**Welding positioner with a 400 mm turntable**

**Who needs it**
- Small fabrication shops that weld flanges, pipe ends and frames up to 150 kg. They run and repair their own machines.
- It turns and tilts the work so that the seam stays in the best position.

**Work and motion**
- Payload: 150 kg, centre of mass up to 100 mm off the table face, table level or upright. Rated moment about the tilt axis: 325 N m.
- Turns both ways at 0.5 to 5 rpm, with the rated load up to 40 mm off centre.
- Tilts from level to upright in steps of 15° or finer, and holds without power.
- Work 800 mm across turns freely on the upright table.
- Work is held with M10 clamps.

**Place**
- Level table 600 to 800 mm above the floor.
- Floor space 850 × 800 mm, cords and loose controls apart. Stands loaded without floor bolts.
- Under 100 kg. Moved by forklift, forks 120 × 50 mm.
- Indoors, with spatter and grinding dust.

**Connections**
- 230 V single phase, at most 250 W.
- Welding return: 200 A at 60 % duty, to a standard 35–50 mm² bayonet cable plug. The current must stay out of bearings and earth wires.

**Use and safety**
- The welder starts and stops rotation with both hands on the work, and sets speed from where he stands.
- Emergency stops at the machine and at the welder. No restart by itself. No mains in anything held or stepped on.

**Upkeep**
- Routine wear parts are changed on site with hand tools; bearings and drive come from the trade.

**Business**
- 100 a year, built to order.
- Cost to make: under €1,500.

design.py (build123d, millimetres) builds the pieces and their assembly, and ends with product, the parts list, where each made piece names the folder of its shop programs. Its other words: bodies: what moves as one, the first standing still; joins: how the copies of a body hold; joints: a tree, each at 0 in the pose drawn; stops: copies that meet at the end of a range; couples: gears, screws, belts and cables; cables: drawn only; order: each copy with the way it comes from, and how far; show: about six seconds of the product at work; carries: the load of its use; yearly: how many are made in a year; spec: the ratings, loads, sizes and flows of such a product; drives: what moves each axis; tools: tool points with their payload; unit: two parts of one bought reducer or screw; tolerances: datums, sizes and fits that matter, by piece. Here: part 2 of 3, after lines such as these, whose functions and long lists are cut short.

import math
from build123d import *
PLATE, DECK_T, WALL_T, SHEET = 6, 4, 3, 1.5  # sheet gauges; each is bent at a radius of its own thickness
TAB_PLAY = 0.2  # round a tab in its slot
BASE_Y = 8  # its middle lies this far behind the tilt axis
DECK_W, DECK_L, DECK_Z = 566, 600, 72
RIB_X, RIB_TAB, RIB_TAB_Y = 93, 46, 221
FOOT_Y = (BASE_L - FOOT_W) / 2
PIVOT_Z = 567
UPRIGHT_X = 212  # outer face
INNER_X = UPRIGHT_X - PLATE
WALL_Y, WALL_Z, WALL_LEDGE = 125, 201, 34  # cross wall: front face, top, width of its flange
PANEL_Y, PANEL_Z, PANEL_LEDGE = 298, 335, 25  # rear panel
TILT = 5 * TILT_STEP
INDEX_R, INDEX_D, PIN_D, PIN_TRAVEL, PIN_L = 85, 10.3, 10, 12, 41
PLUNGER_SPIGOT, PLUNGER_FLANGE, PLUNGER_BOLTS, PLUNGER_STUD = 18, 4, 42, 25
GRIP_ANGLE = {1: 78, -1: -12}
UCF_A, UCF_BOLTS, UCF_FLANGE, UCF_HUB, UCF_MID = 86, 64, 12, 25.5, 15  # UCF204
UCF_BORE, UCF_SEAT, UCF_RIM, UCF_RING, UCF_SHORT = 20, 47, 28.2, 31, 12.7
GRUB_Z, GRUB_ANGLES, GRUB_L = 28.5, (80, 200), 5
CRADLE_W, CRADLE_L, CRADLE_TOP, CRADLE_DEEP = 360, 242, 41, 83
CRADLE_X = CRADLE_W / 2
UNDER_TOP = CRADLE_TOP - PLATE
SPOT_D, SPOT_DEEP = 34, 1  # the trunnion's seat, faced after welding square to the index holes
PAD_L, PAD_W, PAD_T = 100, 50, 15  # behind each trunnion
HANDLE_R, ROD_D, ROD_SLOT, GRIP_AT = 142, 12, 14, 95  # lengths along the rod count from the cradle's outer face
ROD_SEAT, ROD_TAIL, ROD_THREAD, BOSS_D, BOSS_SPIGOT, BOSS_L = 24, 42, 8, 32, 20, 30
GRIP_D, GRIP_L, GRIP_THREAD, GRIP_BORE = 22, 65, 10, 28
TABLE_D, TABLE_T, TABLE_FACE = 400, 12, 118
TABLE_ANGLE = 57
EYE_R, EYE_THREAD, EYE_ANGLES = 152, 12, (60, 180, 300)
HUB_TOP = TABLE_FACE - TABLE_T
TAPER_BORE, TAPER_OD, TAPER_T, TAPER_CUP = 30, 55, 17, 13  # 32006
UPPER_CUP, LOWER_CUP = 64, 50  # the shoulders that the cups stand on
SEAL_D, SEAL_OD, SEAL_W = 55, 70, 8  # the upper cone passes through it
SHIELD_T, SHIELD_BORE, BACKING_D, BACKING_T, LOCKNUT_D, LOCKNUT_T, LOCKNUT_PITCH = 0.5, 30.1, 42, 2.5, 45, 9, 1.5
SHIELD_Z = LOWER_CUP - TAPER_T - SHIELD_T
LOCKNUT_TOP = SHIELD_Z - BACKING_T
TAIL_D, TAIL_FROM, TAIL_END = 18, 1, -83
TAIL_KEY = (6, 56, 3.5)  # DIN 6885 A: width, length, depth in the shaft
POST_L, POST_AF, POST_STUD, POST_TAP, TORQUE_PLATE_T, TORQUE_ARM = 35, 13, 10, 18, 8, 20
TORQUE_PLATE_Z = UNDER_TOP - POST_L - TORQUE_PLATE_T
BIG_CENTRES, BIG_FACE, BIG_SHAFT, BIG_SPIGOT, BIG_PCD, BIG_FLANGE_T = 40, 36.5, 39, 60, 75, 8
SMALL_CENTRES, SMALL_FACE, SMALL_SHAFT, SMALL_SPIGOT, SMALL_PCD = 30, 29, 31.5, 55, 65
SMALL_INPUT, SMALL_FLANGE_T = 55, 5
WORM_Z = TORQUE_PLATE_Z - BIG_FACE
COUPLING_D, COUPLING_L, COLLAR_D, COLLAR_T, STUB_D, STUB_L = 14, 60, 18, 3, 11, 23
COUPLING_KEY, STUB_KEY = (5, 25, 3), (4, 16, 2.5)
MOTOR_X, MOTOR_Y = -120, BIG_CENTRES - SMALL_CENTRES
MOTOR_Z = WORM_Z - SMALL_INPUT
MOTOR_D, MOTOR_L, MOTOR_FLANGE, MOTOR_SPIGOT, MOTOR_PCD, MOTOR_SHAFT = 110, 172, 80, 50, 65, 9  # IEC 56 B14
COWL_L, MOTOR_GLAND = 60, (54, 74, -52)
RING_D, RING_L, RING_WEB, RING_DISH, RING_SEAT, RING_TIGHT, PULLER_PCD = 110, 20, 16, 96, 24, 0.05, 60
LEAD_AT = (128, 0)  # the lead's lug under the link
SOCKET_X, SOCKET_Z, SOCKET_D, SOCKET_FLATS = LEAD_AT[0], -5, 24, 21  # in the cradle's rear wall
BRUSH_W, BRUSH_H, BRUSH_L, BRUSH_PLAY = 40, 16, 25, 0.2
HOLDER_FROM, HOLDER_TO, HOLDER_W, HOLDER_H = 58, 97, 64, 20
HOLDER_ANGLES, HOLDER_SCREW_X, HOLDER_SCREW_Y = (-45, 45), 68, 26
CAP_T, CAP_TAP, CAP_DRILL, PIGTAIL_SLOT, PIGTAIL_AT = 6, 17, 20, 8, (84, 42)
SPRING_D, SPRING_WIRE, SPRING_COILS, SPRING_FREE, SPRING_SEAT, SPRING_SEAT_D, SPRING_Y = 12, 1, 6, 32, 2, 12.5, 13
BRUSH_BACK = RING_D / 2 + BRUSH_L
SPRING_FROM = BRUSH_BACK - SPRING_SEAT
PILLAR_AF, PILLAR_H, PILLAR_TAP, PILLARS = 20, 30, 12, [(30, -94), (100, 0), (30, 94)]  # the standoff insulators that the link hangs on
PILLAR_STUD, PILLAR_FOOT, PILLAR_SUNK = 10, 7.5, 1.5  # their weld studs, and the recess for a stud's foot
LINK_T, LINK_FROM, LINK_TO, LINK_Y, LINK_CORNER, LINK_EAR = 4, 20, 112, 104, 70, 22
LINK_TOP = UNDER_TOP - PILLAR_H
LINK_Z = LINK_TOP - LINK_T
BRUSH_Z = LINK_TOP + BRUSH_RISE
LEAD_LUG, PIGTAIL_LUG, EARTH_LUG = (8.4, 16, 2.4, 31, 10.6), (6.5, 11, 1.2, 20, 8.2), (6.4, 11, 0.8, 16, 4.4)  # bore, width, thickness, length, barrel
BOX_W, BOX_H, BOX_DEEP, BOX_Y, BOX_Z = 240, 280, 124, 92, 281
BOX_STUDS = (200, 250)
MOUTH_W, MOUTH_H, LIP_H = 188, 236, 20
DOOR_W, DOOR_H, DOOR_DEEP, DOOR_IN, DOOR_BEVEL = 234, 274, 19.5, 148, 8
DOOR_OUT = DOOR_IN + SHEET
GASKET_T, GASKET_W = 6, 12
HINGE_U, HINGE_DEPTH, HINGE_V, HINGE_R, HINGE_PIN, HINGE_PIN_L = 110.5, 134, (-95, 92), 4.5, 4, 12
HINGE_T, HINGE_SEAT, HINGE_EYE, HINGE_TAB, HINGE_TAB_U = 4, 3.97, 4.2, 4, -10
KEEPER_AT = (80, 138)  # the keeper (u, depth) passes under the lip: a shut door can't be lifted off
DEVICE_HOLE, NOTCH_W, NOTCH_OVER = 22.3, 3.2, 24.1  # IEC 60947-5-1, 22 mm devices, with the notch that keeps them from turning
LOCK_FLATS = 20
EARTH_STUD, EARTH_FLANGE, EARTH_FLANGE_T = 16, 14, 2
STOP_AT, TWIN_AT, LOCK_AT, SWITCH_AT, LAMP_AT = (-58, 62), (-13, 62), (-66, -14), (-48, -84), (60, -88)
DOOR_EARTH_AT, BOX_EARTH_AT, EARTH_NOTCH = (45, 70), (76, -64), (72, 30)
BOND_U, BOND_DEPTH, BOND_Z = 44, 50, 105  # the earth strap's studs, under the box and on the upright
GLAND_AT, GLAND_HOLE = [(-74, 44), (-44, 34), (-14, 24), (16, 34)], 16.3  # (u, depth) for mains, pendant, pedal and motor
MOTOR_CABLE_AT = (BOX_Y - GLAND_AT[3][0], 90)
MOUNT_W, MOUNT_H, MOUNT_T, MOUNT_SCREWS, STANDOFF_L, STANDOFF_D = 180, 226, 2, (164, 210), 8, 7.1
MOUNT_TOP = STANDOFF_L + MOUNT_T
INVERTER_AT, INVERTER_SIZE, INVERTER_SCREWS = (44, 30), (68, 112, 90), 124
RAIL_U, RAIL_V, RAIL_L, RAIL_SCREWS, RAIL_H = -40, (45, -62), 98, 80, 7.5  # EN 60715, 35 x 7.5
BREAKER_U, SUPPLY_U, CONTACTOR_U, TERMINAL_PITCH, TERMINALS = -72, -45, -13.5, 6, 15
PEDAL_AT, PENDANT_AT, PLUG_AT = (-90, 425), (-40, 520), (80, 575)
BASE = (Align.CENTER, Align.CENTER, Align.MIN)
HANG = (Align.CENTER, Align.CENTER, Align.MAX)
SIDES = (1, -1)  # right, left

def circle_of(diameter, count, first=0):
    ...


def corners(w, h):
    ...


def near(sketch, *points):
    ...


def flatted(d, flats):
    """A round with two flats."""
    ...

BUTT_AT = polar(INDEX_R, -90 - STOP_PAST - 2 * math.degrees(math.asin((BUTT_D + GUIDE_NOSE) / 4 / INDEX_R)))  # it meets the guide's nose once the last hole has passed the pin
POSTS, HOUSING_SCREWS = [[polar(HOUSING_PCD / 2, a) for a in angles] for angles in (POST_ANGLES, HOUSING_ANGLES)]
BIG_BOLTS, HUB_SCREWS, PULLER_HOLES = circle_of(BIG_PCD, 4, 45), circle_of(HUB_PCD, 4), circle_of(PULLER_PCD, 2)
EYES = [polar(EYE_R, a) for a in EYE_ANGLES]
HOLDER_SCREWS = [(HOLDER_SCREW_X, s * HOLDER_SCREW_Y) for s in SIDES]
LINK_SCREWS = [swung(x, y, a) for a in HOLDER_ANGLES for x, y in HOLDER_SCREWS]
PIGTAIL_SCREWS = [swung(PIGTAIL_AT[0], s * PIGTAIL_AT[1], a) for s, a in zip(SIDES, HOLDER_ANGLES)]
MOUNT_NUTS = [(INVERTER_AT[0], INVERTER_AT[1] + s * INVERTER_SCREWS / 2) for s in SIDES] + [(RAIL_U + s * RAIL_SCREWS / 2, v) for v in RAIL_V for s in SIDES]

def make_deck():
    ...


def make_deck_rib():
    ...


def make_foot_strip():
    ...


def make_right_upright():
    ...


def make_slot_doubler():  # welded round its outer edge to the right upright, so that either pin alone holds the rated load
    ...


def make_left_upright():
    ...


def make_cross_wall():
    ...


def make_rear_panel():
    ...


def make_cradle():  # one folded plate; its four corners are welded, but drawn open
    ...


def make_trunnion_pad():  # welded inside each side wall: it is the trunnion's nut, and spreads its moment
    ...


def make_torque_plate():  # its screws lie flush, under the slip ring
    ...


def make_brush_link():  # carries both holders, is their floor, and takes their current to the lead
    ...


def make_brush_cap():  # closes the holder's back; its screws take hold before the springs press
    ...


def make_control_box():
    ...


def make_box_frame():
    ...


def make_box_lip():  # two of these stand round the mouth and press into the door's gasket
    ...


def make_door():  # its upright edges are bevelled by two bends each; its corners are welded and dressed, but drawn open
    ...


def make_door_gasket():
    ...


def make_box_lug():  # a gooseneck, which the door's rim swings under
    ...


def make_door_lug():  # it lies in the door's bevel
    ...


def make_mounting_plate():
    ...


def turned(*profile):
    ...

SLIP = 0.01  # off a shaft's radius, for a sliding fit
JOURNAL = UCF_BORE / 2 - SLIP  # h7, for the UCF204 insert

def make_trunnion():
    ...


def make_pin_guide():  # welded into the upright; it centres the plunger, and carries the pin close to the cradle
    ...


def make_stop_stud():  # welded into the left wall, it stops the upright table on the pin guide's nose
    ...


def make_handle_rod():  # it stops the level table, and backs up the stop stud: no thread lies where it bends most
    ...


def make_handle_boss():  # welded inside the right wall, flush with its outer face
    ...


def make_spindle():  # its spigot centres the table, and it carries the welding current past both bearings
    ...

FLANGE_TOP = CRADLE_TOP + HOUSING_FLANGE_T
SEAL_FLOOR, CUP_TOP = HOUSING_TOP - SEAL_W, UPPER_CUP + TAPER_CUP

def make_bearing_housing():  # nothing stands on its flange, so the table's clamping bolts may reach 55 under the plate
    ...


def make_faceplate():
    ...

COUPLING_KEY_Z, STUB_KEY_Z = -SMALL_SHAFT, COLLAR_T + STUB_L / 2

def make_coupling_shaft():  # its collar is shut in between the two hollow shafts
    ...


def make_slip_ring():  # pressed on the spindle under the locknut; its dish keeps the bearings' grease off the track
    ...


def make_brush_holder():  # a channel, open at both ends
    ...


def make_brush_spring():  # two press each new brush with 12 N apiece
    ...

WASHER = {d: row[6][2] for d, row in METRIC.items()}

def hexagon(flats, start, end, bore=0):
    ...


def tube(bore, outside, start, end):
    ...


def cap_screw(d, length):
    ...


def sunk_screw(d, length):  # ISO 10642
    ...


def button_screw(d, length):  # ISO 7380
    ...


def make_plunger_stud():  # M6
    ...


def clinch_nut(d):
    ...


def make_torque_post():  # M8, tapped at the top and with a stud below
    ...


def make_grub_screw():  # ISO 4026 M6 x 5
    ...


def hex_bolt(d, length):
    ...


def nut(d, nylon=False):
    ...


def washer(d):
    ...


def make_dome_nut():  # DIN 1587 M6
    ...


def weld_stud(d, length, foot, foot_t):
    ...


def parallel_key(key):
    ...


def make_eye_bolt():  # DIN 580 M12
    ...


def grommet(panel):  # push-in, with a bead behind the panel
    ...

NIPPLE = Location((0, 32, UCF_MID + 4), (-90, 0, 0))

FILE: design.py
def make_flange_unit_housing():
    with BuildPart() as housing:
        with BuildSketch():
            RectangleRounded(UCF_A, UCF_A, (UCF_A - UCF_BOLTS) / 2)
        extrude(amount=UCF_FLANGE - 2)
        fillet(housing.edges().group_by(Axis.Z)[-1], 1.5)
        with GridLocations(UCF_BOLTS, UCF_BOLTS, 2, 2):
            Cylinder(10.5, UCF_FLANGE, align=BASE)
        with BuildSketch(Plane.XZ) as hub:  # it blends into the flange
            root, crown = (30, UCF_FLANGE - 2), (28.5, UCF_HUB)
            Polygon((0, 4), (34.5, 4), (34.5, root[1]), root, crown, (0, UCF_HUB), align=None)
            fillet(near(hub, root), 4)
            fillet(near(hub, crown), 1.5)
        revolve(axis=Axis.Z)
        with Locations(NIPPLE):  # boss and grease nipple
            Cylinder(5, 10, align=HANG)
            Cylinder(3, 8, align=BASE)
        with Locations((0, 0, UCF_MID)):
            Sphere(UCF_SEAT / 2 + 0.05, mode=Mode.SUBTRACT)
        Cylinder(26, 3, align=BASE, mode=Mode.SUBTRACT)
        with GridLocations(UCF_BOLTS, UCF_BOLTS, 2, 2):
            Cylinder(6, UCF_FLANGE, align=BASE, mode=Mode.SUBTRACT)
    return housing.part


def make_flange_unit_cap():  # on the grease nipple, with the ring that keeps it there
    return turned((3, 0), (5.5, 0), (5.5, 1.5), (4, 1.5), (4, 4), (4.8, 5), (4.5, 10), (3, 11.5), (0, 11.5), (0, 8), (3, 8))


def make_flange_unit_outer_ring():
    with BuildPart() as ring:
        with Locations((0, 0, UCF_MID)):
            Sphere(UCF_SEAT / 2)
            Cylinder(UCF_SEAT, 17, mode=Mode.INTERSECT)
            Cylinder(UCF_RIM / 2 + 0.05, 17, mode=Mode.SUBTRACT)
        with Locations((0, 0, UCF_MID - 8.5), (0, 0, UCF_MID + 8.5)):
            Cylinder(19.7, 2.4, mode=Mode.SUBTRACT)  # the seals lie a little deep
    return ring.part


GRUB_SEATS = [Rot(0, 0, a) * Pos(JOURNAL, 0, GRUB_Z) * Rot(0, 90, 0) for a in GRUB_ANGLES]


def make_flange_unit_inner_ring():
    start = UCF_MID - UCF_SHORT
    with BuildPart() as ring:
        add(tube(UCF_BORE, UCF_RIM, start, start + UCF_RING))
        chamfer(ring.edges().filter_by(GeomType.CIRCLE), 0.6)
        with Locations(*[seat * Pos(0, 0, GRUB_L) for seat in GRUB_SEATS]):
            Cylinder(6 / 2, GRUB_L + 1, align=HANG, mode=Mode.SUBTRACT)  # M6
    return ring.part


RACE_ANGLE, ROLLER_LEAN, RACE_APEX, ROLLER_AT, ROLLERS = 16, 14.06, -76.8, 87.4, 19  # inside the 32006


def make_taper_cup():
    race = [0.06 + (z - RACE_APEX) * math.tan(math.radians(RACE_ANGLE)) for z in (0, TAPER_CUP)]
    return turned((race[0], 0), (TAPER_OD / 2 - 1, 0), (TAPER_OD / 2, 1), (TAPER_OD / 2, TAPER_CUP), (race[1], TAPER_CUP))


def make_taper_cone():
    half, long, low, high = math.tan(math.radians(RACE_ANGLE - ROLLER_LEAN)), 11.5, 2.2, 13.8
    r_low, r_high = [0.1 + (z - RACE_APEX) * math.tan(math.radians(2 * ROLLER_LEAN - RACE_ANGLE)) for z in (low, high)]
    with BuildPart() as cone:
        add(turned((TAPER_BORE / 2, 0), (r_low + 0.7, 0), (r_low + 0.7, low), (r_low, low), (r_high, high), (r_high + 2, high), (r_high + 2, TAPER_T),
                   (TAPER_BORE / 2 + 1, TAPER_T), (TAPER_BORE / 2, TAPER_T - 1)))
        with Locations(*[Rot(0, 0, 360 * k / ROLLERS) * Pos(0, 0, RACE_APEX) * Rot(0, ROLLER_LEAN, 0) * Pos(0, 0, ROLLER_AT) for k in range(ROLLERS)]):
            Cone((ROLLER_AT - long / 2) * half, (ROLLER_AT + long / 2) * half, long)
    return cone.part


def make_spindle_seal():
    r, outer = SEAL_D / 2, SEAL_OD / 2
    return turned((r + 1, SEAL_W), (r + 1, 4), (r, 2.5), (r + 1, 1), (r + 3, 1), (r + 3, SEAL_W - 1.5), (outer - 1.8, SEAL_W - 1.5), (outer - 1.8, 0), (outer, 0), (outer, SEAL_W))


def make_grease_shield():  # a Nilos ring, clamped under the lower cone and centred on its seat
    r = TAPER_OD / 2 - 0.8
    return turned((SHIELD_BORE / 2, 0), (r, 0), (r, 4.3), (r - SHIELD_T, 4.3), (r - SHIELD_T, SHIELD_T), (SHIELD_BORE / 2, SHIELD_T))


def make_spindle_locknut():
    with BuildPart() as part:
        r = LOCKNUT_D / 2
        add(turned((TAPER_BORE / 2, 0), (r, 0), (r, LOCKNUT_T - 2), (r - 3, LOCKNUT_T), (TAPER_BORE / 2, LOCKNUT_T)))
        with PolarLocations(r, 4):
            Box(4, 5, LOCKNUT_T, align=BASE, mode=Mode.SUBTRACT)
    return part.part


PLUNGER_FOOT, PLUNGER_TOP = -3, 14


def make_plunger_body():
    with BuildPart() as body:
        with BuildSketch():
            SlotCenterToCenter(PLUNGER_BOLTS, 15)
            Circle(15)
            with GridLocations(PLUNGER_BOLTS, 1, 2, 1):
                Circle(6.6 / 2, mode=Mode.SUBTRACT)
        extrude(amount=PLUNGER_FLANGE)
        r = PLUNGER_SPIGOT / 2 - 2 * SLIP
        add(turned((0, PLUNGER_FOOT), (r - 1, PLUNGER_FOOT), (r, PLUNGER_FOOT + 1), (r, 0), (11, 0), (11, PLUNGER_TOP - 2), (9, PLUNGER_TOP), (0, PLUNGER_TOP)))
        add(tube(0, PIN_D + 0.04, PLUNGER_FOOT, PLUNGER_TOP), mode=Mode.SUBTRACT)
    return body.part


def make_plunger_pin():
    tip, r = -PIN_L, PIN_D / 2 - 0.015
    with BuildPart() as pin:
        add(turned((0, tip), (r - 1, tip), (r, tip + 1), (r, PLUNGER_TOP), (9, PLUNGER_TOP), (7.5, 33), (0, 33)))
        with BuildSketch(Plane.XZ) as grip:
            Polygon((-27, 30), (-10, 31), (10, 31), (27, 30), (27, 36), (10, 40), (-10, 40), (-27, 36), align=None)
            fillet(grip.vertices().filter_by(lambda v: abs(v.X) > 20), 2)
        extrude(amount=6, both=True)
    return pin.part


def make_handle_grip():
    r, taper = GRIP_D / 2, 1.5
    with BuildPart() as grip:
        add(turned((GRIP_THREAD / 2, 0), (r - 2, 0), (r - taper, 1), (r, GRIP_L - 3), (r - 2, GRIP_L), (0, GRIP_L), (0, GRIP_BORE), (GRIP_THREAD / 2, GRIP_BORE)))
        with PolarLocations(r - taper / 2 + 0.8, 10):  # the flutes follow the taper from end to end
            with Locations(Location((0, 0, GRIP_L / 2), (0, math.degrees(math.atan(taper / GRIP_L)), 0))):
                Cylinder(1.8, GRIP_L + 2, mode=Mode.SUBTRACT)
    return grip.part


# ---------------------------------------------------------------- bought: reducers and motor
# Each reducer lies with its output along z and its worm along x, on the +y side; its input faces -x.
def keyed_bore(d, width, hub_depth, start, end):
    with BuildPart() as room:
        with BuildSketch(Plane.XY.offset(start)):
            Circle(d / 2)
            Rectangle(d / 2 + hub_depth, width, align=(Align.MIN, Align.CENTER))
        extrude(amount=end - start)
    return room.part


def on_worm(centres):
    """Where a worm lies: z runs from the input toward the wheel."""
    return Plane((0, centres, 0), x_dir=(0, 0, 1), z_dir=(1, 0, 0)).location


# centre distance, case (input side, far side, wheel side, worm side), mounting face, shaft's end, spigot, bolt circle,
# wheel, worm, hollow shaft and its bearing's outside, input face, its flange's thickness, its register, its neck
BIG = (BIG_CENTRES, (50, 50, 50, 71.5), BIG_FACE, BIG_SHAFT, BIG_SPIGOT, BIG_PCD, 60, 19, 30, 52, -MOTOR_X - SMALL_FACE, BIG_FLANGE_T, SMALL_SPIGOT, 42)
SMALL = (SMALL_CENTRES, (32, 40, 40, 57), SMALL_FACE, SMALL_SHAFT, SMALL_SPIGOT, SMALL_PCD, 44, 15, 25, 44, SMALL_INPUT, SMALL_FLANGE_T, MOTOR_SPIGOT, 38)


def reducer_flange(size, holes):
    """The input flange, with the neck that holds the worm's front bearing."""
    centres, (front, _, _, _), *_, inlet, flange_t, register, neck = size
    with BuildPart() as part:
        with Locations(on_worm(centres)):
            add(turned((register / 2, -inlet), (MOTOR_FLANGE / 2, -inlet), (MOTOR_FLANGE / 2, flange_t - inlet), (neck / 2, flange_t - inlet), (neck / 2, -front),
                       (15, -front), (15, 3 - inlet), (register / 2, 3 - inlet)))
            with Locations(*[(x, y, -inlet) for x, y in circle_of(MOTOR_PCD, 4, 45)]):
                Cylinder(holes / 2, flange_t, align=BASE, mode=Mode.SUBTRACT)
    return part.part


def reducer_case(size):
    centres, (front, back, low, high), face, end, spigot, pcd, wheel, _, _, seat, *_ = size
    with BuildPart() as case:
        with BuildSketch():
            with Locations(((back - front) / 2, (high - low) / 2)):
                RectangleRounded(front + back, low + high, 8)
        extrude(amount=face - 3, both=True)
        with BuildSketch():  # the mounting faces
            Circle(pcd / 2 + 6)
            with Locations((-front, 0)):
                Rectangle(2 * back, 2 * low, align=(Align.MIN, Align.CENTER), mode=Mode.INTERSECT)
        extrude(amount=face, both=True)
        Cylinder(spigot / 2, 2 * end)
        with Locations(*[(0, high, z) for z in (-20, -10, 0, 10, 20)]):  # cooling ribs
            Box(2 * front - 16, 8, 5, mode=Mode.SUBTRACT)
        with Locations(on_worm(centres)):
            add(tube(0, 30, -front, back - 3), mode=Mode.SUBTRACT)
        Cylinder(wheel / 2 + 4, 28, mode=Mode.SUBTRACT)  # the oil bath
        Cylinder(seat / 2, 2 * end, mode=Mode.SUBTRACT)
        with Locations(*[(x, y, s * (face - 5)) for x, y in circle_of(pcd, 4, 45) for s in SIDES]):
            Cylinder(6 / 2, 10, mode=Mode.SUBTRACT)  # M6
    return case.part


def reducer_bearings(size):
    """Both bearings and lip seals of the wheel, and both bearings of the worm."""
    centres, (_, back, _, _), _, end, _, _, _, _, shaft, seat, inlet, _, _, _ = size
    with BuildPart() as rings:
        for s in SIDES:
            add(tube(shaft + 0.06, seat, s * 14, s * (end - 9)))
            add(tube(shaft + 0.06, seat, s * (end - 8), s * (end - 1)))
        with Locations(on_worm(centres)):
            add(tube(20.06, 30, 7 - inlet, 22 - inlet))
            add(tube(12.06, 30, back - 12, back - 3))
    return rings.part


def reducer_wheel(size, bore, key, hub_depth):
    end, wheel, shaft = size[3], size[6], size[8]
    with BuildPart() as part:
        Cylinder(shaft / 2, 2 * end)
        Cylinder(wheel / 2, 22)
        Cylinder(shaft / 2 + 3, 27.9)
        add(keyed_bore(bore, key, hub_depth, -end, end), mode=Mode.SUBTRACT)
    return part.part


def reducer_worm(size, mouth, bore, key, hub_depth, deep):
    back, worm, inlet = size[1][1], size[7], size[10]
    start = mouth - inlet
    with BuildPart() as part:
        add(turned((0, start), (10, start), (10, 22 - inlet), (11.5, 22 - inlet), (11.5, start + deep + 3), (worm / 2, start + deep + 6), (worm / 2, back - 12), (6, back - 12), (6, back - 4), (0, back - 4)))
        add(keyed_bore(bore, key, hub_depth, start, start + deep), mode=Mode.SUBTRACT)
    return part.part


def make_motor_housing():
    core, front, rear, middle = 45, -24, COWL_L - MOTOR_L, -70
    with BuildPart() as motor:
        add(turned((0, 2.5), (MOTOR_SPIGOT / 2, 2.5), (MOTOR_SPIGOT / 2, 0), (MOTOR_FLANGE / 2, 0), (MOTOR_FLANGE / 2, -10), (core + 3, -16), (core + 3, front), (core, front),
                   (core, rear), (core + 5, rear), (core + 5, rear - 12), (20, rear - 22), (0, rear - 22)))
        with BuildSketch(Plane.XY.offset(rear)):
            with PolarLocations((core + MOTOR_D / 2) / 2 - 0.5, 28, 360 / 56):  # fins
                Rectangle(MOTOR_D / 2 - core + 1, 2.6)
            with PolarLocations(core + 8, 3, -135, 135):  # none at the feet, or midway between them
                Rectangle(20, 16, mode=Mode.SUBTRACT)
        extrude(amount=front - rear)
        with Locations(Location((0, 1 - core, middle), (90, 0, 0))):  # a round boss
            Cylinder(4, 8, align=BASE)
        for z, nut_z in ((rear, 10), (front - 10, -3)):  # lugs for the end shields' screws, and their nuts
            with Locations((0, 0, z)):
                with PolarLocations(core + 4, 4):
                    Cylinder(5.5, 10, align=BASE)
                    add(hexagon(6, nut_z, nut_z + 3))
        feet = [Rot(0, 0, a) * Pos(MOTOR_D / 2 + 1, 0, middle) * Rot(0, 90, 0) for a in (-45, -135)]
        with Locations(*[at * Pos(0, 0, -4) for at in feet]):  # two flat strips, with pads for bolt-on feet
            Box(76, 18, 9, align=HANG)
        with Locations(*[at * Pos(s * 22, 0) for at in feet for s in SIDES]):
            Box(18, 12, 12, align=HANG)
            Cylinder(2.5, 8, align=HANG, mode=Mode.SUBTRACT)
        with Locations(Location((core + 9, 0, middle), (0, 90, 0))):  # rating plate, on four rivets
            Box(56, 30, 10, align=HANG)
            with GridLocations(48, 23, 2, 2):
                Cylinder(1.8, 1, align=BASE)
        with BuildSketch(Plane.XZ.offset(-core + 12)):  # terminal box
            with Locations((0, MOTOR_GLAND[2])):
                RectangleRounded(72, 72, 8)
        extrude(amount=-62)
        with BuildSketch(Plane.YZ.offset(36)):  # its gland
            with Locations(MOTOR_GLAND[1:]):
                RegularPolygon(9.5, 6, major_radius=False)
        extrude(amount=MOTOR_GLAND[0] - 36)
        with BuildSketch(Plane.YZ.offset(MOTOR_GLAND[0])):
            with Locations(MOTOR_GLAND[1:]):
                Circle(4.5)
        extrude(amount=-30, mode=Mode.SUBTRACT)
        add(tube(0, 12.06, rear - 22, 2.5), mode=Mode.SUBTRACT)
        add(tube(0, 46.6, rear + 4, front - 2), mode=Mode.SUBTRACT)  # the stator's bore
        with Locations(*circle_of(MOTOR_PCD, 4, 45)):
            Cylinder(5 / 2, 10, align=HANG, mode=Mode.SUBTRACT)  # M5
    return motor.part


def make_motor_cowl():
    top, r = COWL_L - MOTOR_L, 51
    with BuildPart() as cowl:
        add(turned((r - 1, top), (r + 1, top), (r + 1, top - 19), (r - 1, top - 21), (r - 1, 12 - MOTOR_L), (r - 5, 5 - MOTOR_L), (r - 13, -MOTOR_L), (0, -MOTOR_L),
                   (0, 1 - MOTOR_L), (r - 13.4, 1 - MOTOR_L), (r - 5.8, 5.8 - MOTOR_L), (r - 2, 12.4 - MOTOR_L), (r - 2, top - 20), (r - 1, top - 18)))
        with BuildSketch(Plane.XY.offset(-MOTOR_L)):  # the air inlet
            with GridLocations(10, 10, 5, 5):
                Rectangle(7, 7)
        extrude(amount=1, mode=Mode.SUBTRACT)
        with Locations(*[Rot(0, 0, a) * Pos(r, 0, top - 6) * Rot(0, 90, 0) for a in (0, 90, 180, 270)]):  # its cross-head screws, in slots open to the rim
            with Locations((-4, 0, 0)):
                Box(6, 4.5, 4, mode=Mode.SUBTRACT)
            Cylinder(3.8, 3.5, align=BASE)
            with Locations((0, 0, 3.5)):
                Box(4.4, 1, 3, mode=Mode.SUBTRACT)
                Box(1, 4.4, 3, mode=Mode.SUBTRACT)
    return cowl.part


def make_motor_rotor():
    fan = 8 - MOTOR_L
    with BuildPart() as rotor:
        add(turned((0, 20), (MOTOR_SHAFT / 2 - 0.5, 20), (MOTOR_SHAFT / 2, 19.5), (MOTOR_SHAFT / 2, 0), (6, 0), (6, -36), (23, -36), (23, -102), (6, -102),
                   (6, fan + 22), (38, fan + 22), (38, fan + 20), (10, fan + 20), (10, fan), (0, fan)))
        with Locations((MOTOR_SHAFT / 2 - 0.3, 0, 11)):  # its key
            Box(3, 3, 14)
        with Locations((0, 0, fan + 2)):
            with PolarLocations(23, 6):
                Box(28, 1.5, 18, align=BASE)
    return rotor.part


# ---------------------------------------------------------------- bought: welding return
def make_brush():
    with BuildPart() as brush:
        Box(BRUSH_BACK, BRUSH_W, BRUSH_H, align=(Align.MIN, Align.CENTER, Align.CENTER))
        Cylinder(RING_D / 2, BRUSH_H, mode=Mode.SUBTRACT)
        with Locations(*[Pos(SPRING_FROM, s * SPRING_Y, 0) * Rot(0, 90, 0) for s in SIDES]):
            Cylinder(SPRING_SEAT_D / 2, SPRING_SEAT, align=BASE, mode=Mode.SUBTRACT)
    return brush.part


def make_standoff_insulator():
    with BuildPart() as pillar:
        add(hexagon(PILLAR_AF, 0, PILLAR_H))
        for end in (Location(), Location((0, 0, PILLAR_H), (180, 0, 0))):
            with Locations(end):
                Cylinder(6 / 2, PILLAR_TAP, align=BASE, mode=Mode.SUBTRACT)  # M6
                Cylinder(PILLAR_FOOT / 2 + 0.5, PILLAR_SUNK, align=BASE, mode=Mode.SUBTRACT)
    return pillar.part


def ring_lug(bore, wide, t, long, barrel_d):
    with BuildPart() as lug:
        with BuildSketch():
            Circle(wide / 2)
            Rectangle(0.61 * long, barrel_d, align=(Align.MIN, Align.CENTER))
            Circle(bore / 2, mode=Mode.SUBTRACT)
        extrude(amount=t)
        with Locations(Pos(long, 0, barrel_d / 2 + 0.1) * Rot(0, -90, 0)):
            Cylinder(barrel_d / 2, 0.5 * long, align=BASE)
            Cylinder(0.38 * barrel_d, 0.38 * long, align=BASE, mode=Mode.SUBTRACT)
    return lug.part


SOCKET_TAIL = 32


def make_return_socket():  # EN 60974-12, 13 mm bayonet, in an insulating bush with two flats
    with BuildPart() as socket:
        add(turned((6.5, 14), (16, 14), (18, 12), (18, 0), (8, 0), (8, -SOCKET_TAIL), (5.8, -SOCKET_TAIL), (5.8, -20), (0, -20), (0, -12), (6.5, -12)))
        with BuildSketch():
            add(flatted(SOCKET_D, SOCKET_FLATS))
            Circle(8, mode=Mode.SUBTRACT)
        extrude(amount=-14)
    return socket.part


# ---------------------------------------------------------------- bought: controls; panel devices stand on z = 0, the panel's face
BARREL, BARREL_RIB = 13, 1.2


def barrel(flats=None):
    """A rib behind the bezel keeps it from turning in the panel, or else two flats."""
    with BuildPart() as part:
        add(turned((0, 0), (0, -BARREL), (10.3, -BARREL), (11, 0.7 - BARREL), (11, 0)))
        if flats:
            Box(flats, DEVICE_HOLE, BARREL, align=HANG, mode=Mode.INTERSECT)
        else:
            Box(NOTCH_W - TAB_PLAY, NOTCH_OVER - DEVICE_HOLE / 2 - TAB_PLAY, BARREL_RIB, align=(Align.CENTER, Align.MIN, Align.MAX))
    return part.part


def make_stop_collar():
    with BuildPart() as collar:
        add(barrel())
        add(turned((0, 0), (28, 0), (28, 1), (13, 1), (13, 6), (15, 6), (15, 10), (0, 10)))
        add(tube(0, 16.1, -5, 10), mode=Mode.SUBTRACT)
    return collar.part


def make_stop_head():
    with BuildPart() as head:
        add(turned((0, 0), (8, 0), (8, 15), (16, 15), (17, 42), (0, 42)))
        fillet(head.edges().filter_by(GeomType.CIRCLE).sort_by(Axis.Z)[-1], 4)
    return head.part


def contact_block(w, h, deep):
    """A fixing ring with the contacts on it; it stands on the panel's back."""
    with BuildPart() as block:
        Cylinder(14.5, BARREL, align=HANG)
        with Locations((0, 0, -BARREL)):
            Box(w, h, deep - BARREL, align=HANG)
        Cylinder(11, BARREL, align=HANG, mode=Mode.SUBTRACT)
        with Locations((0, 0, -deep)):
            with GridLocations(w / 2, h - 12, 2, 2):  # terminal screws
                Cylinder(3, 3, align=BASE, mode=Mode.SUBTRACT)
    return block.part


def make_twin_bezel():
    with BuildPart() as bezel:
        add(barrel())
        with BuildSketch():
            SlotOverall(55, 30, rotation=90)
        extrude(amount=12)
        with BuildSketch(Plane.XY.offset(8)):
            SlotOverall(49, 24, rotation=90)
            Rectangle(24, 11, mode=Mode.SUBTRACT)  # the lamp's window stays between the keys
        extrude(amount=4, mode=Mode.SUBTRACT)
    return bezel.part


def make_twin_key():
    with BuildPart() as key:
        with BuildSketch(Plane.XY.offset(8)):
            SlotOverall(48.6, 23.6, rotation=90)
            with Locations((0, 5.7)):
                Rectangle(24, 24, align=(Align.CENTER, Align.MIN), mode=Mode.INTERSECT)
        extrude(amount=5.5)
    return key.part


def make_lamp_bezel():
    with BuildPart() as bezel:
        add(barrel())
        with BuildSketch():  # the legend holder
            with Locations((0, 18)):
                RectangleRounded(30, 36, 2)
        extrude(amount=3)
        with Locations((0, 25, 3)):  # and the window for its plate
            Box(26, 17, 1, align=HANG, mode=Mode.SUBTRACT)
        Cylinder(15.2, 5, align=BASE)
    return bezel.part


def make_lamp_lens():
    with BuildPart() as lens:
        add(tube(0, 29, 5, 12))
        fillet(lens.edges().filter_by(GeomType.CIRCLE).sort_by(Axis.Z)[-1], 4)
    return lens.part


def make_switch_plate():
    with BuildPart() as plate:
        add(barrel())
        with BuildSketch():
            RectangleRounded(50, 50, 5)
        extrude(amount=8)
        add(tube(0, 8.1, -5, 8), mode=Mode.SUBTRACT)
    return plate.part


def make_switch_dial():
    with BuildPart() as dial:
        with BuildSketch(Plane.XY.offset(8)):
            RectangleRounded(44, 44, 3)
            Circle(14, mode=Mode.SUBTRACT)
        extrude(amount=0.8)
    return dial.part


def make_switch_knob():
    with BuildPart() as knob:
        add(turned((0, -4), (4, -4), (4, 8), (13.5, 8), (13, 13), (0, 13)))
        with BuildSketch(Plane.XY.offset(13)):
            with Locations((3, 0)):
                RectangleRounded(34, 13, 3)
        extrude(amount=15, taper=6)
    return knob.part


CAM_DEPTH = DOOR_OUT - BOX_DEEP + SHEET  # the tongue lies behind the box's frame


def make_lock_body():
    with BuildPart() as body:
        add(barrel(LOCK_FLATS))
        with BuildSketch() as outline:  # the escutcheon and its dust cap
            Polygon((-12, -36), (12, -36), (19, -13), (19, 13), (12, 36), (-12, 36), (-19, 13), (-19, -13), align=None)
            fillet(outline.vertices(), 8)
        extrude(amount=7)
        with BuildSketch(Plane.XY.offset(7)):
            SlotOverall(62, 27, rotation=90)
        extrude(amount=7, taper=15)
        with Locations(Location((15, 0, 7), (90, 0, 0))):  # the cap's hinge
            Cylinder(3, 36)
        add(tube(0, 12.1, -BARREL, 5), mode=Mode.SUBTRACT)
    return body.part


def make_lock_tongue():
    with BuildPart() as tongue:
        add(tube(0, 12, -CAM_DEPTH, 5))
        with BuildSketch(Plane.XY.offset(-CAM_DEPTH)):
            with Locations((-14, 0)):
                Rectangle(46, 20)
        extrude(amount=-4)
        chamfer(tongue.edges().filter_by(Axis.X).group_by(Axis.Z)[-1], 3.4)  # ramps that draw the door onto its gasket
    return tongue.part


def make_cable_gland():  # M16 x 1.5
    with BuildPart() as gland:
        add(hexagon(19, 0, 5))
        add(hexagon(19, 6, 15))
        add(turned((0, -8), (7.3, -8), (8, -7.3), (8, 15), (9, 15), (8.5, 19), (6, 22), (0, 22)))
        add(tube(0, 9, -8, 22), mode=Mode.SUBTRACT)
    return gland.part


def make_din_rail():
    with BuildPart() as rail:
        with BuildSketch(Plane.YZ):
            half = [(13.5, 0), (13.5, RAIL_H - 1), (17.5, RAIL_H - 1), (17.5, RAIL_H), (12.5, RAIL_H), (12.5, 1)]
            Polygon(*half, *[(-y, z) for y, z in reversed(half)], align=None)
        extrude(amount=RAIL_L / 2, both=True)
        with GridLocations(RAIL_SCREWS, 1, 2, 1):
            Cylinder(4.5 / 2, 1, align=BASE, mode=Mode.SUBTRACT)
    return rail.part


def rail_device(width, height, shoulder, nose, deep, ways):
    """A unit that clips on the rail, with a row of terminals on each shoulder."""
    with BuildPart() as unit:
        with BuildSketch(Plane.YZ):
            half = [(17.55, RAIL_H), (17.55, RAIL_H - 1), (16, RAIL_H - 1), (17.55, 3), (height / 2, 3), (height / 2, shoulder), (nose / 2, shoulder), (nose / 2, deep)]
            Polygon(*half, *[(-y, z) for y, z in reversed(half)], align=None)
        extrude(amount=width / 2, both=True)
        with Locations((0, 0, shoulder)):
            with GridLocations(width / ways, (height + nose) / 2, ways, 2):
                Cylinder(2.2, 6, align=HANG, mode=Mode.SUBTRACT)
    return unit.part


def make_breaker():
    with BuildPart() as breaker:
        add(rail_device(36, 84, 52, 45, 70, 2))
        with Locations((0, 6, 70)):
            Box(30, 7, 8, align=BASE)
    return breaker.part


def make_inverter():
    w, h, deep = INVERTER_SIZE
    with BuildPart() as inverter:
        with BuildSketch():
            RectangleRounded(w, INVERTER_SCREWS + 12, 3)
            with GridLocations(1, INVERTER_SCREWS, 1, 2):
                Circle(4.5 / 2, mode=Mode.SUBTRACT)
        extrude(amount=3)
        Box(w, h, deep, align=BASE)
        with Locations((0, 0, 16)):
            with GridLocations(8, 1, 8, 1):  # heat sink
                Box(5, h, 26, mode=Mode.SUBTRACT)
        with Locations((0, 28, deep)):  # display and keys
            Box(46, 18, 2, mode=Mode.SUBTRACT)
        with Locations((0, 0, deep)):
            with GridLocations(14, 1, 4, 1):
                Cylinder(4, 3)
    return inverter.part


PEDAL_L, PEDAL_HINGE = 200, (0, 72, 24)


def make_pedal_base():
    with BuildPart() as base:
        with BuildSketch() as sole:
            half = [(56, 0), (56, 84), (50, PEDAL_L - 10), (12, PEDAL_L)]  # it narrows to a blunt toe
            Polygon(*half, *[(-x, y) for x, y in reversed(half)], align=None)
            fillet(sole.vertices(), 6)
            with Locations((0, PEDAL_L - 6), (-51, 10), (51, 10)):  # for floor screws
                Circle(2.5, mode=Mode.SUBTRACT)
        extrude(amount=6)
        with BuildSketch(Plane.XY.offset(3)):  # the well under the treadle
            with Locations((0, 136)):
                RectangleRounded(88, 102, 8)
        extrude(amount=3, mode=Mode.SUBTRACT)
        with BuildSketch():
            RectangleRounded(92, 66, 8, align=(Align.CENTER, Align.MIN))
        extrude(amount=52)
        with Locations(*[(s * 43, PEDAL_HINGE[1] - 4, 0) for s in SIDES]):  # the treadle's cheeks
            Box(6, 24, 32, align=BASE)
        with Locations(*[(s * 48, PEDAL_HINGE[1] + y, 0) for s in SIDES for y in (-12, 4)]):  # and their ribs
            Box(6, 3, 16, align=BASE)
        with Locations(Location(PEDAL_HINGE, (0, 90, 0))):
            Cylinder(2.55, 92, mode=Mode.SUBTRACT)
        with Locations((0, 33, 52)):  # the guard's tongue
            Box(60, 40, 6, align=BASE)
            with Locations((0, 0, 6)):
                Box(68, 40, 3, align=BASE)
    return base.part


def make_pedal_treadle():
    y, z = PEDAL_HINGE[1:]
    with BuildPart() as treadle:
        with BuildSketch(Plane.YZ):
            with Locations((y, z)):
                Circle(5)
            Polygon((y, z - 5), (182, z - 5), (182, z + 3), (176, z + 8), (y, z + 5), align=None)
        extrude(amount=39.8, both=True)
        with Locations(Location(PEDAL_HINGE, (0, 90, 0))):  # its pin, with a head at each end
            Cylinder(2.5, 93)
            with Locations(*[(0, 0, s * 47.5) for s in SIDES]):
                Cylinder(4, 2.5)
        with Locations((0, 140, z + 6)):
            with GridLocations(1, 10, 1, 7):  # tread
                Box(66, 3, 3, align=BASE)
        with Locations((0, 182, z)):  # the notch in its toe
            Box(20, 16, 20, mode=Mode.SUBTRACT)
    return treadle.part


def make_pedal_guard():
    with BuildPart() as guard:
        with BuildSketch(Plane.YZ):
            Polygon((0, 52), (66, 52), (66, 70), (84, 80), (150, 84), (150, 87), (80, 84), (10, 70), (0, 62), align=None)
        extrude(amount=46, both=True)
        with BuildSketch(Plane.XY.offset(52)):  # the rim of its cover
            with Locations((0, 33)):
                RectangleRounded(96, 70, 6)
        extrude(amount=5)
        with Locations((0, 33, 57)):  # the cover's screws stand in notches at its corners
            with GridLocations(82, 54, 2, 2):
                Box(12, 13, 20, align=BASE, mode=Mode.SUBTRACT)
                Cylinder(3.5, 2.5, align=BASE)
        with Locations((0, 148.5, 85)):  # a lip under its front edge
            Box(60, 3, 5, align=HANG)
        add(make_pedal_base(), mode=Mode.SUBTRACT)
    return guard.part


PENDANT_ROWS = [(0, 34, 34), (22, 58, 52), (60, 62, 52), (125, 58, 48), (150, 44, 40), (215, 40, 40)]  # along, wide, high
PENDANT_FACE, PENDANT_STOP, PENDANT_KNOBS, PENDANT_SLEEVE = 44, 44, (84, 114), 30


def make_pendant_case():
    with BuildPart() as case:
        for along, wide, high in PENDANT_ROWS:
            with BuildSketch(Plane.XZ.offset(-along)):
                RectangleRounded(wide, high, 11, align=(Align.CENTER, Align.MIN))
        loft(ruled=True)
        with Locations((0, 78, PENDANT_FACE)):  # the buttons stand in a well between two guards
            Box(44, 112, 20, align=BASE, mode=Mode.SUBTRACT)
        with Locations(Location((0, 9, 48), (0, 90, 0))):  # the eye that it hangs by
            Box(16, 12, 6, align=(Align.MIN, Align.CENTER, Align.CENTER))
            Cylinder(6, 6)
            Cylinder(2.5, 6, mode=Mode.SUBTRACT)
        along, wide, high = PENDANT_ROWS[-1]
        with BuildSketch(Plane.XZ.offset(-along)):  # the grip's sunk end
            with Locations((0, high / 2)):
                RectangleRounded(wide - 6, high - 6, 8)
        extrude(amount=3, mode=Mode.SUBTRACT)
        with Locations((0, along, 10), (0, along, 16)):  # and its two slots
            Box(12, 12, 2.5, mode=Mode.SUBTRACT)
    return case.part


def make_pendant_sleeve():  # where the cord goes in
    return turned((0, 0), (11, 0), (11, 6), (9, 7), (6, PENDANT_SLEEVE), (0, PENDANT_SLEEVE))


def make_pendant_stop():
    with BuildPart() as head:
        add(turned((0, 0), (12, 0), (12, 10), (16, 10), (17, 36), (0, 36)))
        fillet(head.edges().filter_by(GeomType.CIRCLE).sort_by(Axis.Z)[-1], 4)
    return head.part


def make_pendant_knobs():
    with BuildPart() as knobs:
        with Locations(*[(0, y, 0) for y in PENDANT_KNOBS]):
            Cylinder(11.5, 9, align=BASE)
        with Locations((0, PENDANT_KNOBS[0], 0)):  # speed
            Cone(8, 6.5, 24, align=BASE)
        with Locations((0, PENDANT_KNOBS[1], 0)):  # direction
            Box(8, 21, 20, align=BASE)
    return knobs.part


def make_pendant_bezel():
    return turned((11.5, 0), (14.5, 0), (14.5, 5.5), (13, 7), (11.5, 7))


PLUG_R, PLUG_L = 19.5, 70


def make_mains_plug():  # CEE 7/7
    with BuildPart() as plug:
        add(turned((0, 0), (18.4, 0), (18.4, 17.5), (PLUG_R, 17.5), (PLUG_R, 24), (12, 42), (7, 48), (5.5, PLUG_L), (0, PLUG_L)))
        with GridLocations(19, 1, 2, 1):
            Cylinder(2.4, 19, align=HANG)
    return plug.part


# ---------------------------------------------------------------- places
FLIP = Rot(180, 0, 0)
ALONG_Y = Plane.YZ.location  # plates that stand along the base
TILTED = Pos(0, 0, PIVOT_Z) * Rot(TILT, 0, 0)  # the cradle
TURNED = TILTED * Rot(0, 0, TABLE_ANGLE)  # the table
OUTPUT_REDUCER = TILTED * Pos(0, 0, WORM_Z)

INPUT_REDUCER = TILTED * Plane((MOTOR_X, BIG_CENTRES, WORM_Z), x_dir=(0, 0, 1), z_dir=(1, 0, 0)).location
COUPLING = INPUT_REDUCER * Pos(0, 0, SMALL_SHAFT)
MOTOR = TILTED * Pos(MOTOR_X, MOTOR_Y, MOTOR_Z)
HOLDERS = [TILTED * Rot(0, 0, a) for a in HOLDER_ANGLES]
CAPS = [at * Plane((HOLDER_TO, 0, LINK_TOP), x_dir=(0, 1, 0), z_dir=(1, 0, 0)).location for at in HOLDERS]
PIGTAIL_LUGS = [TILTED * Pos(x, y, LINK_TOP) * Rot(0, 0, a) for (x, y), a in zip(PIGTAIL_SCREWS, HOLDER_ANGLES)]
LUG = TILTED * Pos(*LEAD_AT, LINK_Z) * Rot(0, 0, 90) * FLIP
SOCKET = TILTED * Pos(SOCKET_X, CRADLE_L / 2, SOCKET_Z) * Rot(-90, 0, 0)
BOX = Plane((-UPRIGHT_X, BOX_Y, BOX_Z), x_dir=(0, -1, 0), z_dir=(-1, 0, 0)).location
HINGES = [BOX * Plane((HINGE_U, v, HINGE_DEPTH), x_dir=(1, 0, 0), z_dir=(0, -1, 0)).location for v in HINGE_V]
GLANDS = [BOX * Pos(u, -BOX_H / 2, depth) * Rot(90, 0, 0) for u, depth in GLAND_AT]
EARTHS = [BOX * Pos(*BOX_EARTH_AT, SHEET), BOX * Pos(*DOOR_EARTH_AT, DOOR_IN) * FLIP,
          BOX * Pos(BOND_U, -BOX_H / 2, BOND_DEPTH) * Rot(90, 0, -90), BOX * Pos(BOND_U, BOND_Z - BOX_Z) * Rot(0, 0, 90)]
EARTH_SEATS = [at * Pos(0, 0, EARTH_FLANGE_T) for at in EARTHS]
EARTH_LUGS = [EARTH_SEATS[0] * Rot(0, 0, 180), EARTH_SEATS[0] * Pos(0, 0, EARTH_LUG[2]), *EARTH_SEATS[1:]]
KEEPER = BOX * Pos(KEEPER_AT[0], SHEET - DOOR_H / 2, KEEPER_AT[1]) * Rot(-90, 0, 0)
PEDAL, PENDANT = Pos(*PEDAL_AT, 0) * Rot(0, 0, -90), Pos(*PENDANT_AT, 0) * Rot(0, 0, -90)
PENDANT_INLET = PENDANT * Pos(0, 0, PENDANT_ROWS[0][2] / 2) * Rot(90, 0, 0)
PLUG = Pos(*PLUG_AT, PLUG_R) * Rot(0, -90, 0) * Rot(0, 0, 90)


def outward(side, x, y=0, z=0):
    """On the right (1) or the left (-1), at x from the middle: z points outward and y up."""
    return Plane((side * x, y, z), x_dir=(0, side, 0), z_dir=(side, 0, 0)).location


def on_door(at):
    return BOX * Pos(*at, DOOR_OUT)


def in_door(at):
    return BOX * Pos(*at, DOOR_IN)


def key_in(key, shaft_d, z):
    return Plane((shaft_d / 2 - key[2], 0, z), x_dir=(0, 0, 1), z_dir=(1, 0, 0)).location


UNITS = [outward(s, UPRIGHT_X, 0, PIVOT_Z) for s in SIDES]
UNIT_BOLTS = [unit * Pos(x, y) for unit in UNITS for x, y in corners(UCF_BOLTS, UCF_BOLTS)]
PLUNGERS = [outward(s, UPRIGHT_X, INDEX_R, PIVOT_Z) for s in SIDES]
PLUNGER_STUDS = [plunger * Pos(s * PLUNGER_BOLTS / 2, 0) for plunger in PLUNGERS for s in SIDES]
TRUNNIONS = [TILTED * outward(s, CRADLE_X - SPOT_DEEP) for s in SIDES]
HANDLE = TILTED * outward(1, CRADLE_X, 0, -HANDLE_R)
TAPERS = [Pos(0, 0, UPPER_CUP), Pos(0, 0, LOWER_CUP) * FLIP]
STUDS = [BOX * Pos(u, v) * FLIP for u, v in corners(*BOX_STUDS)]
LIP = Plane((MOUTH_W / 2 + SHEET, -MOUTH_H / 2, BOX_DEEP + LIP_H / 2), x_dir=(0, 1, 0), z_dir=(-1, 0, 0)).location
INPUT_WORM = INPUT_REDUCER * on_worm(SMALL_CENTRES)
OUTPUT_WORM = OUTPUT_REDUCER * on_worm(BIG_CENTRES)
STUB_MOUTH = SMALL_SHAFT - SMALL_FACE + COLLAR_T + 0.5

if __name__ == "__main__":
    deck_rib, foot_strip, trunnion, box_lip, box_lug, door_lug = make_deck_rib(), make_foot_strip(), make_trunnion(), make_box_lip(), make_box_lug(), make_door_lug()
    brush_holder, brush_cap, brush_spring, brush, trunnion_pad = make_brush_holder(), make_brush_cap(), make_brush_spring(), make_brush(), make_trunnion_pad()
    unit_housing, unit_outer, unit_inner = make_flange_unit_housing(), make_flange_unit_outer_ring(), make_flange_unit_inner_ring()
    pin_guide, plunger_stud, dome_nut = make_pin_guide(), make_plunger_stud(), make_dome_nut()
    taper_cup, taper_cone, eye_bolt = make_taper_cup(), make_taper_cone(), make_eye_bolt()
    gland, din_rail, twin_key, contacts = make_cable_gland(), make_din_rail(), make_twin_key(), contact_block(30, 40, 44)
    assembly = Compound(children=[
        Pos(0, BASE_Y, DECK_Z - DECK_T) * make_deck(),  # Deck-1
        *[Pos(s * RIB_X - DECK_T / 2, BASE_Y) * ALONG_Y * deck_rib for s in SIDES],  # Deck rib
        *[Pos(0, BASE_Y + s * FOOT_Y) * foot_strip for s in SIDES],  # Foot strip
        Pos(INNER_X, 0) * ALONG_Y * make_right_upright(),  # Right upright-1
        Pos(UPRIGHT_X, 0) * ALONG_Y * make_slot_doubler(),  # Slot doubler-1
        Pos(-UPRIGHT_X, 0) * ALONG_Y * make_left_upright(),  # Left upright-1
        Pos(0, WALL_Y + WALL_T) * Rot(90, 0, 0) * make_cross_wall(),  # Cross wall-1
        Pos(0, PANEL_Y) * Rot(90, 0, 0) * make_rear_panel(),  # Rear panel-1
        outward(-1, UPRIGHT_X, *MOTOR_CABLE_AT) * grommet(PLATE),  # Motor grommet-1

        *[at * unit_housing for at in UNITS],  # Flange unit housing
        *[at * NIPPLE * make_flange_unit_cap() for at in UNITS],  # Flange unit cap
        *[at * unit_outer for at in UNITS],  # Flange unit outer ring
        *[at * unit_inner for at in UNITS],  # Flange unit inner ring
        *[at * seat * Pos(0, 0, GRUB_L) * make_grub_screw() for at in UNITS for seat in GRUB_SEATS],  # Grub screw
        *[at * Pos(0, 0, UCF_FLANGE) * washer(10) for at in UNIT_BOLTS],  # Unit washer
        *[at * Pos(0, 0, UCF_FLANGE + WASHER[10]) * cap_screw(10, 35) for at in UNIT_BOLTS],  # Unit screw
        *[at * Pos(0, 0, -PLATE) * FLIP * nut(10, True) for at in UNIT_BOLTS],  # Unit nut
        PLUNGERS[0] * make_plunger_body(),  # Index plunger body-1
        PLUNGERS[0] * Rot(0, 0, GRIP_ANGLE[1]) * make_plunger_pin(),  # Index plunger pin-1
        PLUNGERS[1] * make_plunger_body(),  # Catch plunger body-1
        PLUNGERS[1] * Rot(0, 0, GRIP_ANGLE[-1]) * make_plunger_pin(),  # Catch plunger pin-1
        *[at * Pos(0, 0, -PLATE) * pin_guide for at in PLUNGERS],  # Pin guide
        *[at * Pos(0, 0, PLUNGER_FLANGE + 6.5) * plunger_stud for at in PLUNGER_STUDS],  # Plunger stud, thread lock
        *[at * Pos(0, 0, PLUNGER_FLANGE) * dome_nut for at in PLUNGER_STUDS],  # Plunger nut

        TILTED * Pos(0, 0, UNDER_TOP) * make_cradle(),  # Cradle-1
        *[at * trunnion for at in TRUNNIONS],  # Trunnion
        *[at * Pos(0, 0, SPOT_DEEP - PLATE - PAD_T) * trunnion_pad for at in TRUNNIONS],  # Trunnion pad
        TILTED * outward(-1, CRADLE_X, *BUTT_AT) * make_stop_stud(),  # Stop stud-1
        HANDLE * make_handle_boss(),  # Handle boss-1
        HANDLE * make_handle_rod(),  # Handle rod-1
        HANDLE * Pos(0, 0, -BOSS_L) * FLIP * nut(ROD_THREAD, True),  # Handle nut-1
        HANDLE * Pos(0, 0, GRIP_AT) * make_handle_grip(),  # Handle grip-1

        TILTED * make_bearing_housing(),  # Bearing housing-1
        *[TILTED * Pos(x, y, UNDER_TOP) * FLIP * cap_screw(8, 16) for x, y in HOUSING_SCREWS],  # Housing screw
        *[TILTED * at * taper_cup for at in TAPERS],  # Spindle bearing cup
        *[TURNED * at * taper_cone for at in TAPERS],  # Spindle bearing cone
        TILTED * Pos(0, 0, SEAL_FLOOR) * make_spindle_seal(),  # Spindle seal-1
        TURNED * make_spindle(),  # Spindle-1
        TURNED * Pos(0, 0, SHIELD_Z) * make_grease_shield(),  # Grease shield-1
        TURNED * Pos(0, 0, LOCKNUT_TOP) * tube(SHIELD_BORE, BACKING_D, 0, BACKING_T),  # Backing ring-1
        TURNED * Pos(0, 0, LOCKNUT_TOP - LOCKNUT_T) * make_spindle_locknut(),  # Spindle locknut-1
        TURNED * key_in(TAIL_KEY, TAIL_D, WORM_Z) * parallel_key(TAIL_KEY),  # Spindle key-1
        TURNED * make_slip_ring(),  # Slip ring-1
        TURNED * Pos(0, 0, HUB_TOP) * make_faceplate(),  # Faceplate-1
        *[TURNED * Pos(x, y, TABLE_FACE - 0.04) * sunk_screw(8, 25) for x, y in HUB_SCREWS],  # Hub screw, thread lock
        *[TURNED * Pos(x, y, TABLE_FACE) * Rot(0, 0, a) * eye_bolt for (x, y), a in zip(EYES, EYE_ANGLES)],  # Eye bolt

        OUTPUT_REDUCER * reducer_case(BIG),  # Output reducer case-1
        OUTPUT_REDUCER * reducer_flange(BIG, 6.6),  # Combination flange-1
        OUTPUT_REDUCER * reducer_bearings(BIG),  # Output reducer bearings-1
        TURNED * Pos(0, 0, WORM_Z) * reducer_wheel(BIG, TAIL_D, TAIL_KEY[0], 2.8),  # Output reducer wheel-1
        OUTPUT_WORM * reducer_worm(BIG, STUB_MOUTH, STUB_D, STUB_KEY[0], 1.8, STUB_L + 1),  # Output reducer worm-1
        TILTED * Pos(0, 0, TORQUE_PLATE_Z) * make_torque_plate(),  # Torque plate-1
        *[TILTED * Pos(x, y, TORQUE_PLATE_Z + TORQUE_PLATE_T - 0.03) * sunk_screw(6, 16) for x, y in BIG_BOLTS],  # Torque plate screw, thread lock
        *[TILTED * Pos(x, y, UNDER_TOP) * make_torque_post() for x, y in POSTS],  # Torque post
        *[TILTED * Pos(x, y, FLANGE_TOP - 0.04) * sunk_screw(8, 30) for x, y in POSTS],  # Post screw, thread lock
        COUPLING * make_coupling_shaft(),  # Coupling shaft-1
        COUPLING * key_in(COUPLING_KEY, COUPLING_D, COUPLING_KEY_Z) * parallel_key(COUPLING_KEY),  # Coupling key-1
        COUPLING * key_in(STUB_KEY, STUB_D, STUB_KEY_Z) * parallel_key(STUB_KEY),  # Stub key-1
        INPUT_REDUCER * (reducer_case(SMALL) + reducer_flange(SMALL, 5.5)),  # Input reducer case-1
        INPUT_REDUCER * reducer_bearings(SMALL),  # Input reducer bearings-1
        INPUT_REDUCER * reducer_wheel(SMALL, COUPLING_D, COUPLING_KEY[0], 2.3),  # Input reducer wheel-1
        INPUT_WORM * reducer_worm(SMALL, 3.5, MOTOR_SHAFT, 3, 1.4, 18),  # Input reducer worm-1
        *[INPUT_REDUCER * Pos(x, y, SMALL_FACE + BIG_FLANGE_T) * hex_bolt(6, 16) for x, y in circle_of(SMALL_PCD, 4, 45)],  # Reducer bolt, thread lock
        MOTOR * make_motor_housing(),  # Motor housing-1
        MOTOR * make_motor_cowl(),  # Motor cowl-1
        INPUT_WORM * Pos(0, 0, -SMALL_INPUT) * make_motor_rotor(),  # Motor rotor-1
        *[MOTOR * Pos(x, y, SMALL_FLANGE_T) * hex_bolt(5, 12) for x, y in circle_of(MOTOR_PCD, 4, 45)],  # Motor bolt, thread lock

        *[TILTED * Pos(x, y, UNDER_TOP) * FLIP * weld_stud(6, PILLAR_STUD, PILLAR_FOOT, 1) for x, y in PILLARS],  # Insulator stud
        *[TILTED * Pos(x, y, LINK_TOP) * make_standoff_insulator() for x, y in PILLARS],  # Standoff insulator
        TILTED * Pos(0, 0, LINK_Z) * make_brush_link(),  # Brush link-1
        *[TILTED * Pos(x, y, LINK_Z) * FLIP * washer(6) for x, y in PILLARS],  # Link washer
        *[TILTED * Pos(x, y, LINK_Z - WASHER[6]) * FLIP * cap_screw(6, 16) for x, y in PILLARS],  # Link screw, thread lock
        *[at * Pos(0, 0, LINK_TOP) * brush_holder for at in HOLDERS],  # Brush holder
        *[TILTED * Pos(x, y, LINK_Z) * FLIP * button_screw(5, 16) for x, y in LINK_SCREWS],  # Holder screw, thread lock
        *[at * Pos(0, 0, BRUSH_Z) * brush for at in HOLDERS],  # Brush
        *[at * Pos(SPRING_FROM, s * SPRING_Y, BRUSH_Z) * Rot(0, 90, 0) * brush_spring for at in HOLDERS for s in SIDES],  # Brush spring
        *[at * brush_cap for at in CAPS],  # Brush cap
        *[at * Pos(y, HOLDER_H / 2, CAP_T) * cap_screw(4, 20) for at in CAPS for _, y in HOLDER_SCREWS],  # Brush cap screw
        *[at * Pos(0, 0, -LINK_T) * FLIP * clinch_nut(6) for at in PIGTAIL_LUGS],  # Pigtail nut
        *[at * ring_lug(*PIGTAIL_LUG) for at in PIGTAIL_LUGS],  # Pigtail lug
        *[at * Pos(0, 0, PIGTAIL_LUG[2]) * washer(6) for at in PIGTAIL_LUGS],  # Pigtail washer
        *[at * Pos(0, 0, PIGTAIL_LUG[2] + WASHER[6]) * cap_screw(6, 12) for at in PIGTAIL_LUGS],  # Pigtail screw
        LUG * ring_lug(*LEAD_LUG),  # Lead lug-1
        *[LUG * Pos(0, 0, z) * washer(8) for z in (-LINK_T - WASHER[8], LEAD_LUG[2])],  # Lug washer
        LUG * Pos(0, 0, -LINK_T - WASHER[8]) * FLIP * hex_bolt(8, 20),  # Lug bolt-1
        LUG * Pos(0, 0, LEAD_LUG[2] + WASHER[8]) * nut(8, True),  # Lug nut-1
        SOCKET * make_return_socket(),  # Return socket-1
        SOCKET * Pos(0, 0, -PLATE) * FLIP * hexagon(30, 0, 7, SOCKET_D),  # Socket nut-1

        BOX * make_control_box(),  # Control box-1
        BOX * Pos(0, 0, BOX_DEEP - SHEET) * make_box_frame(),  # Box frame-1
        *[BOX * Rot(0, 0, a) * LIP * box_lip for a in (0, 180)],  # Box lip
        *[at * box_lug for at in HINGES],  # Box lug
        *[at * Pos(0, 0, HINGE_T - HINGE_PIN_L) * turned((0, 0), (1.5, 0), (HINGE_PIN / 2, 0.5), (HINGE_PIN / 2, HINGE_PIN_L), (0, HINGE_PIN_L)) for at in HINGES],  # Hinge pin
        *[at * weld_stud(8, 20, 9, 1) for at in STUDS],  # Box stud
        *[at * Pos(0, 0, PLATE) * washer(8) for at in STUDS],  # Box washer
        *[at * Pos(0, 0, PLATE + WASHER[8]) * nut(8, True) for at in STUDS],  # Box nut
        *[at * weld_stud(6, EARTH_STUD, EARTH_FLANGE, EARTH_FLANGE_T) for at in EARTHS],  # Earth stud
        *[at * ring_lug(*EARTH_LUG) for at in EARTH_LUGS],  # Earth terminal
        *[at * Pos(0, 0, EARTH_LUG[2]) * washer(6) for at in EARTH_LUGS[1:]],  # Earth washer
        *[at * Pos(0, 0, EARTH_LUG[2] + WASHER[6]) * nut(6, True) for at in EARTH_LUGS[1:]],  # Earth nut
        *[at * gland for at in GLANDS],  # Cable gland
        *[at * Pos(0, 0, -SHEET) * FLIP * hexagon(22, 0, 5, 16) for at in GLANDS],  # Gland nut
        *[BOX * Pos(u, v) * tube(4, STANDOFF_D, 0, STANDOFF_L) for u, v in corners(*MOUNT_SCREWS)],  # Standoff
        BOX * Pos(0, 0, STANDOFF_L) * make_mounting_plate(),  # Mounting plate-1
        *[BOX * Pos(u, v, STANDOFF_L) * FLIP * clinch_nut(4) for u, v in MOUNT_NUTS],  # Clinch nut
        *[BOX * Pos(u, v, MOUNT_TOP) * cap_screw(4, 8) for u, v in corners(*MOUNT_SCREWS)],  # Mounting screw
        BOX * Pos(*INVERTER_AT, MOUNT_TOP) * make_inverter(),  # Inverter-1
        *[BOX * Pos(u, v, MOUNT_TOP + 3) * cap_screw(4, 8) for u, v in MOUNT_NUTS[:2]],  # Inverter screw
        *[BOX * Pos(RAIL_U, v, MOUNT_TOP) * din_rail for v in RAIL_V],  # DIN rail
        *[BOX * Pos(u, v, MOUNT_TOP + 1) * cap_screw(4, 6) for u, v in MOUNT_NUTS[2:]],  # Rail screw
        BOX * Pos(BREAKER_U, RAIL_V[0], MOUNT_TOP) * make_breaker(),  # Breaker-1
        BOX * Pos(SUPPLY_U, RAIL_V[0], MOUNT_TOP) * rail_device(17.5, 90, 42, 45, 58, 2),  # Control supply-1
        BOX * Pos(CONTACTOR_U, RAIL_V[0], MOUNT_TOP) * rail_device(45, 58, 48, 28, 62, 5),  # Contactor-1
        BOX * Pos(RAIL_U, RAIL_V[1], MOUNT_TOP) * rail_device(TERMINALS * TERMINAL_PITCH, 48, 40, 16, 46, TERMINALS),  # Terminal row-1

        BOX * Pos(0, 0, DOOR_IN) * make_door(),  # Door-1
        *[at * Pos(0, 0, -HINGE_T) * door_lug for at in HINGES],  # Door lug
        KEEPER * clinch_nut(4),  # Door keeper nut-1
        KEEPER * Pos(0, 0, -SHEET) * FLIP * cap_screw(4, 16),  # Door keeper screw-1
        BOX * Pos(0, 0, DOOR_IN - GASKET_T) * make_door_gasket(),  # Door gasket-1
        on_door(STOP_AT) * make_stop_collar(),  # Emergency stop collar-1
        on_door(STOP_AT) * make_stop_head(),  # Emergency stop head-1
        in_door(STOP_AT) * contacts,  # Emergency stop contacts-1
        on_door(TWIN_AT) * make_twin_bezel(),  # Twin button bezel-1
        on_door(TWIN_AT) * twin_key,  # Twin button on key-1
        on_door(TWIN_AT) * Rot(0, 0, 180) * twin_key,  # Twin button off key-1
        in_door(TWIN_AT) * contacts,  # Twin button contacts-1
        on_door(LAMP_AT) * make_lamp_bezel(),  # Lamp bezel-1
        on_door(LAMP_AT) * make_lamp_lens(),  # Lamp lens-1
        in_door(LAMP_AT) * contacts,  # Lamp block-1
        on_door(SWITCH_AT) * make_switch_plate(),  # Main switch plate-1
        on_door(SWITCH_AT) * make_switch_dial(),  # Main switch dial-1
        on_door(SWITCH_AT) * make_switch_knob(),  # Main switch knob-1
        in_door(SWITCH_AT) * contact_block(43, 43, 42),  # Main switch contacts-1
        on_door(LOCK_AT) * make_lock_body(),  # Door lock body-1
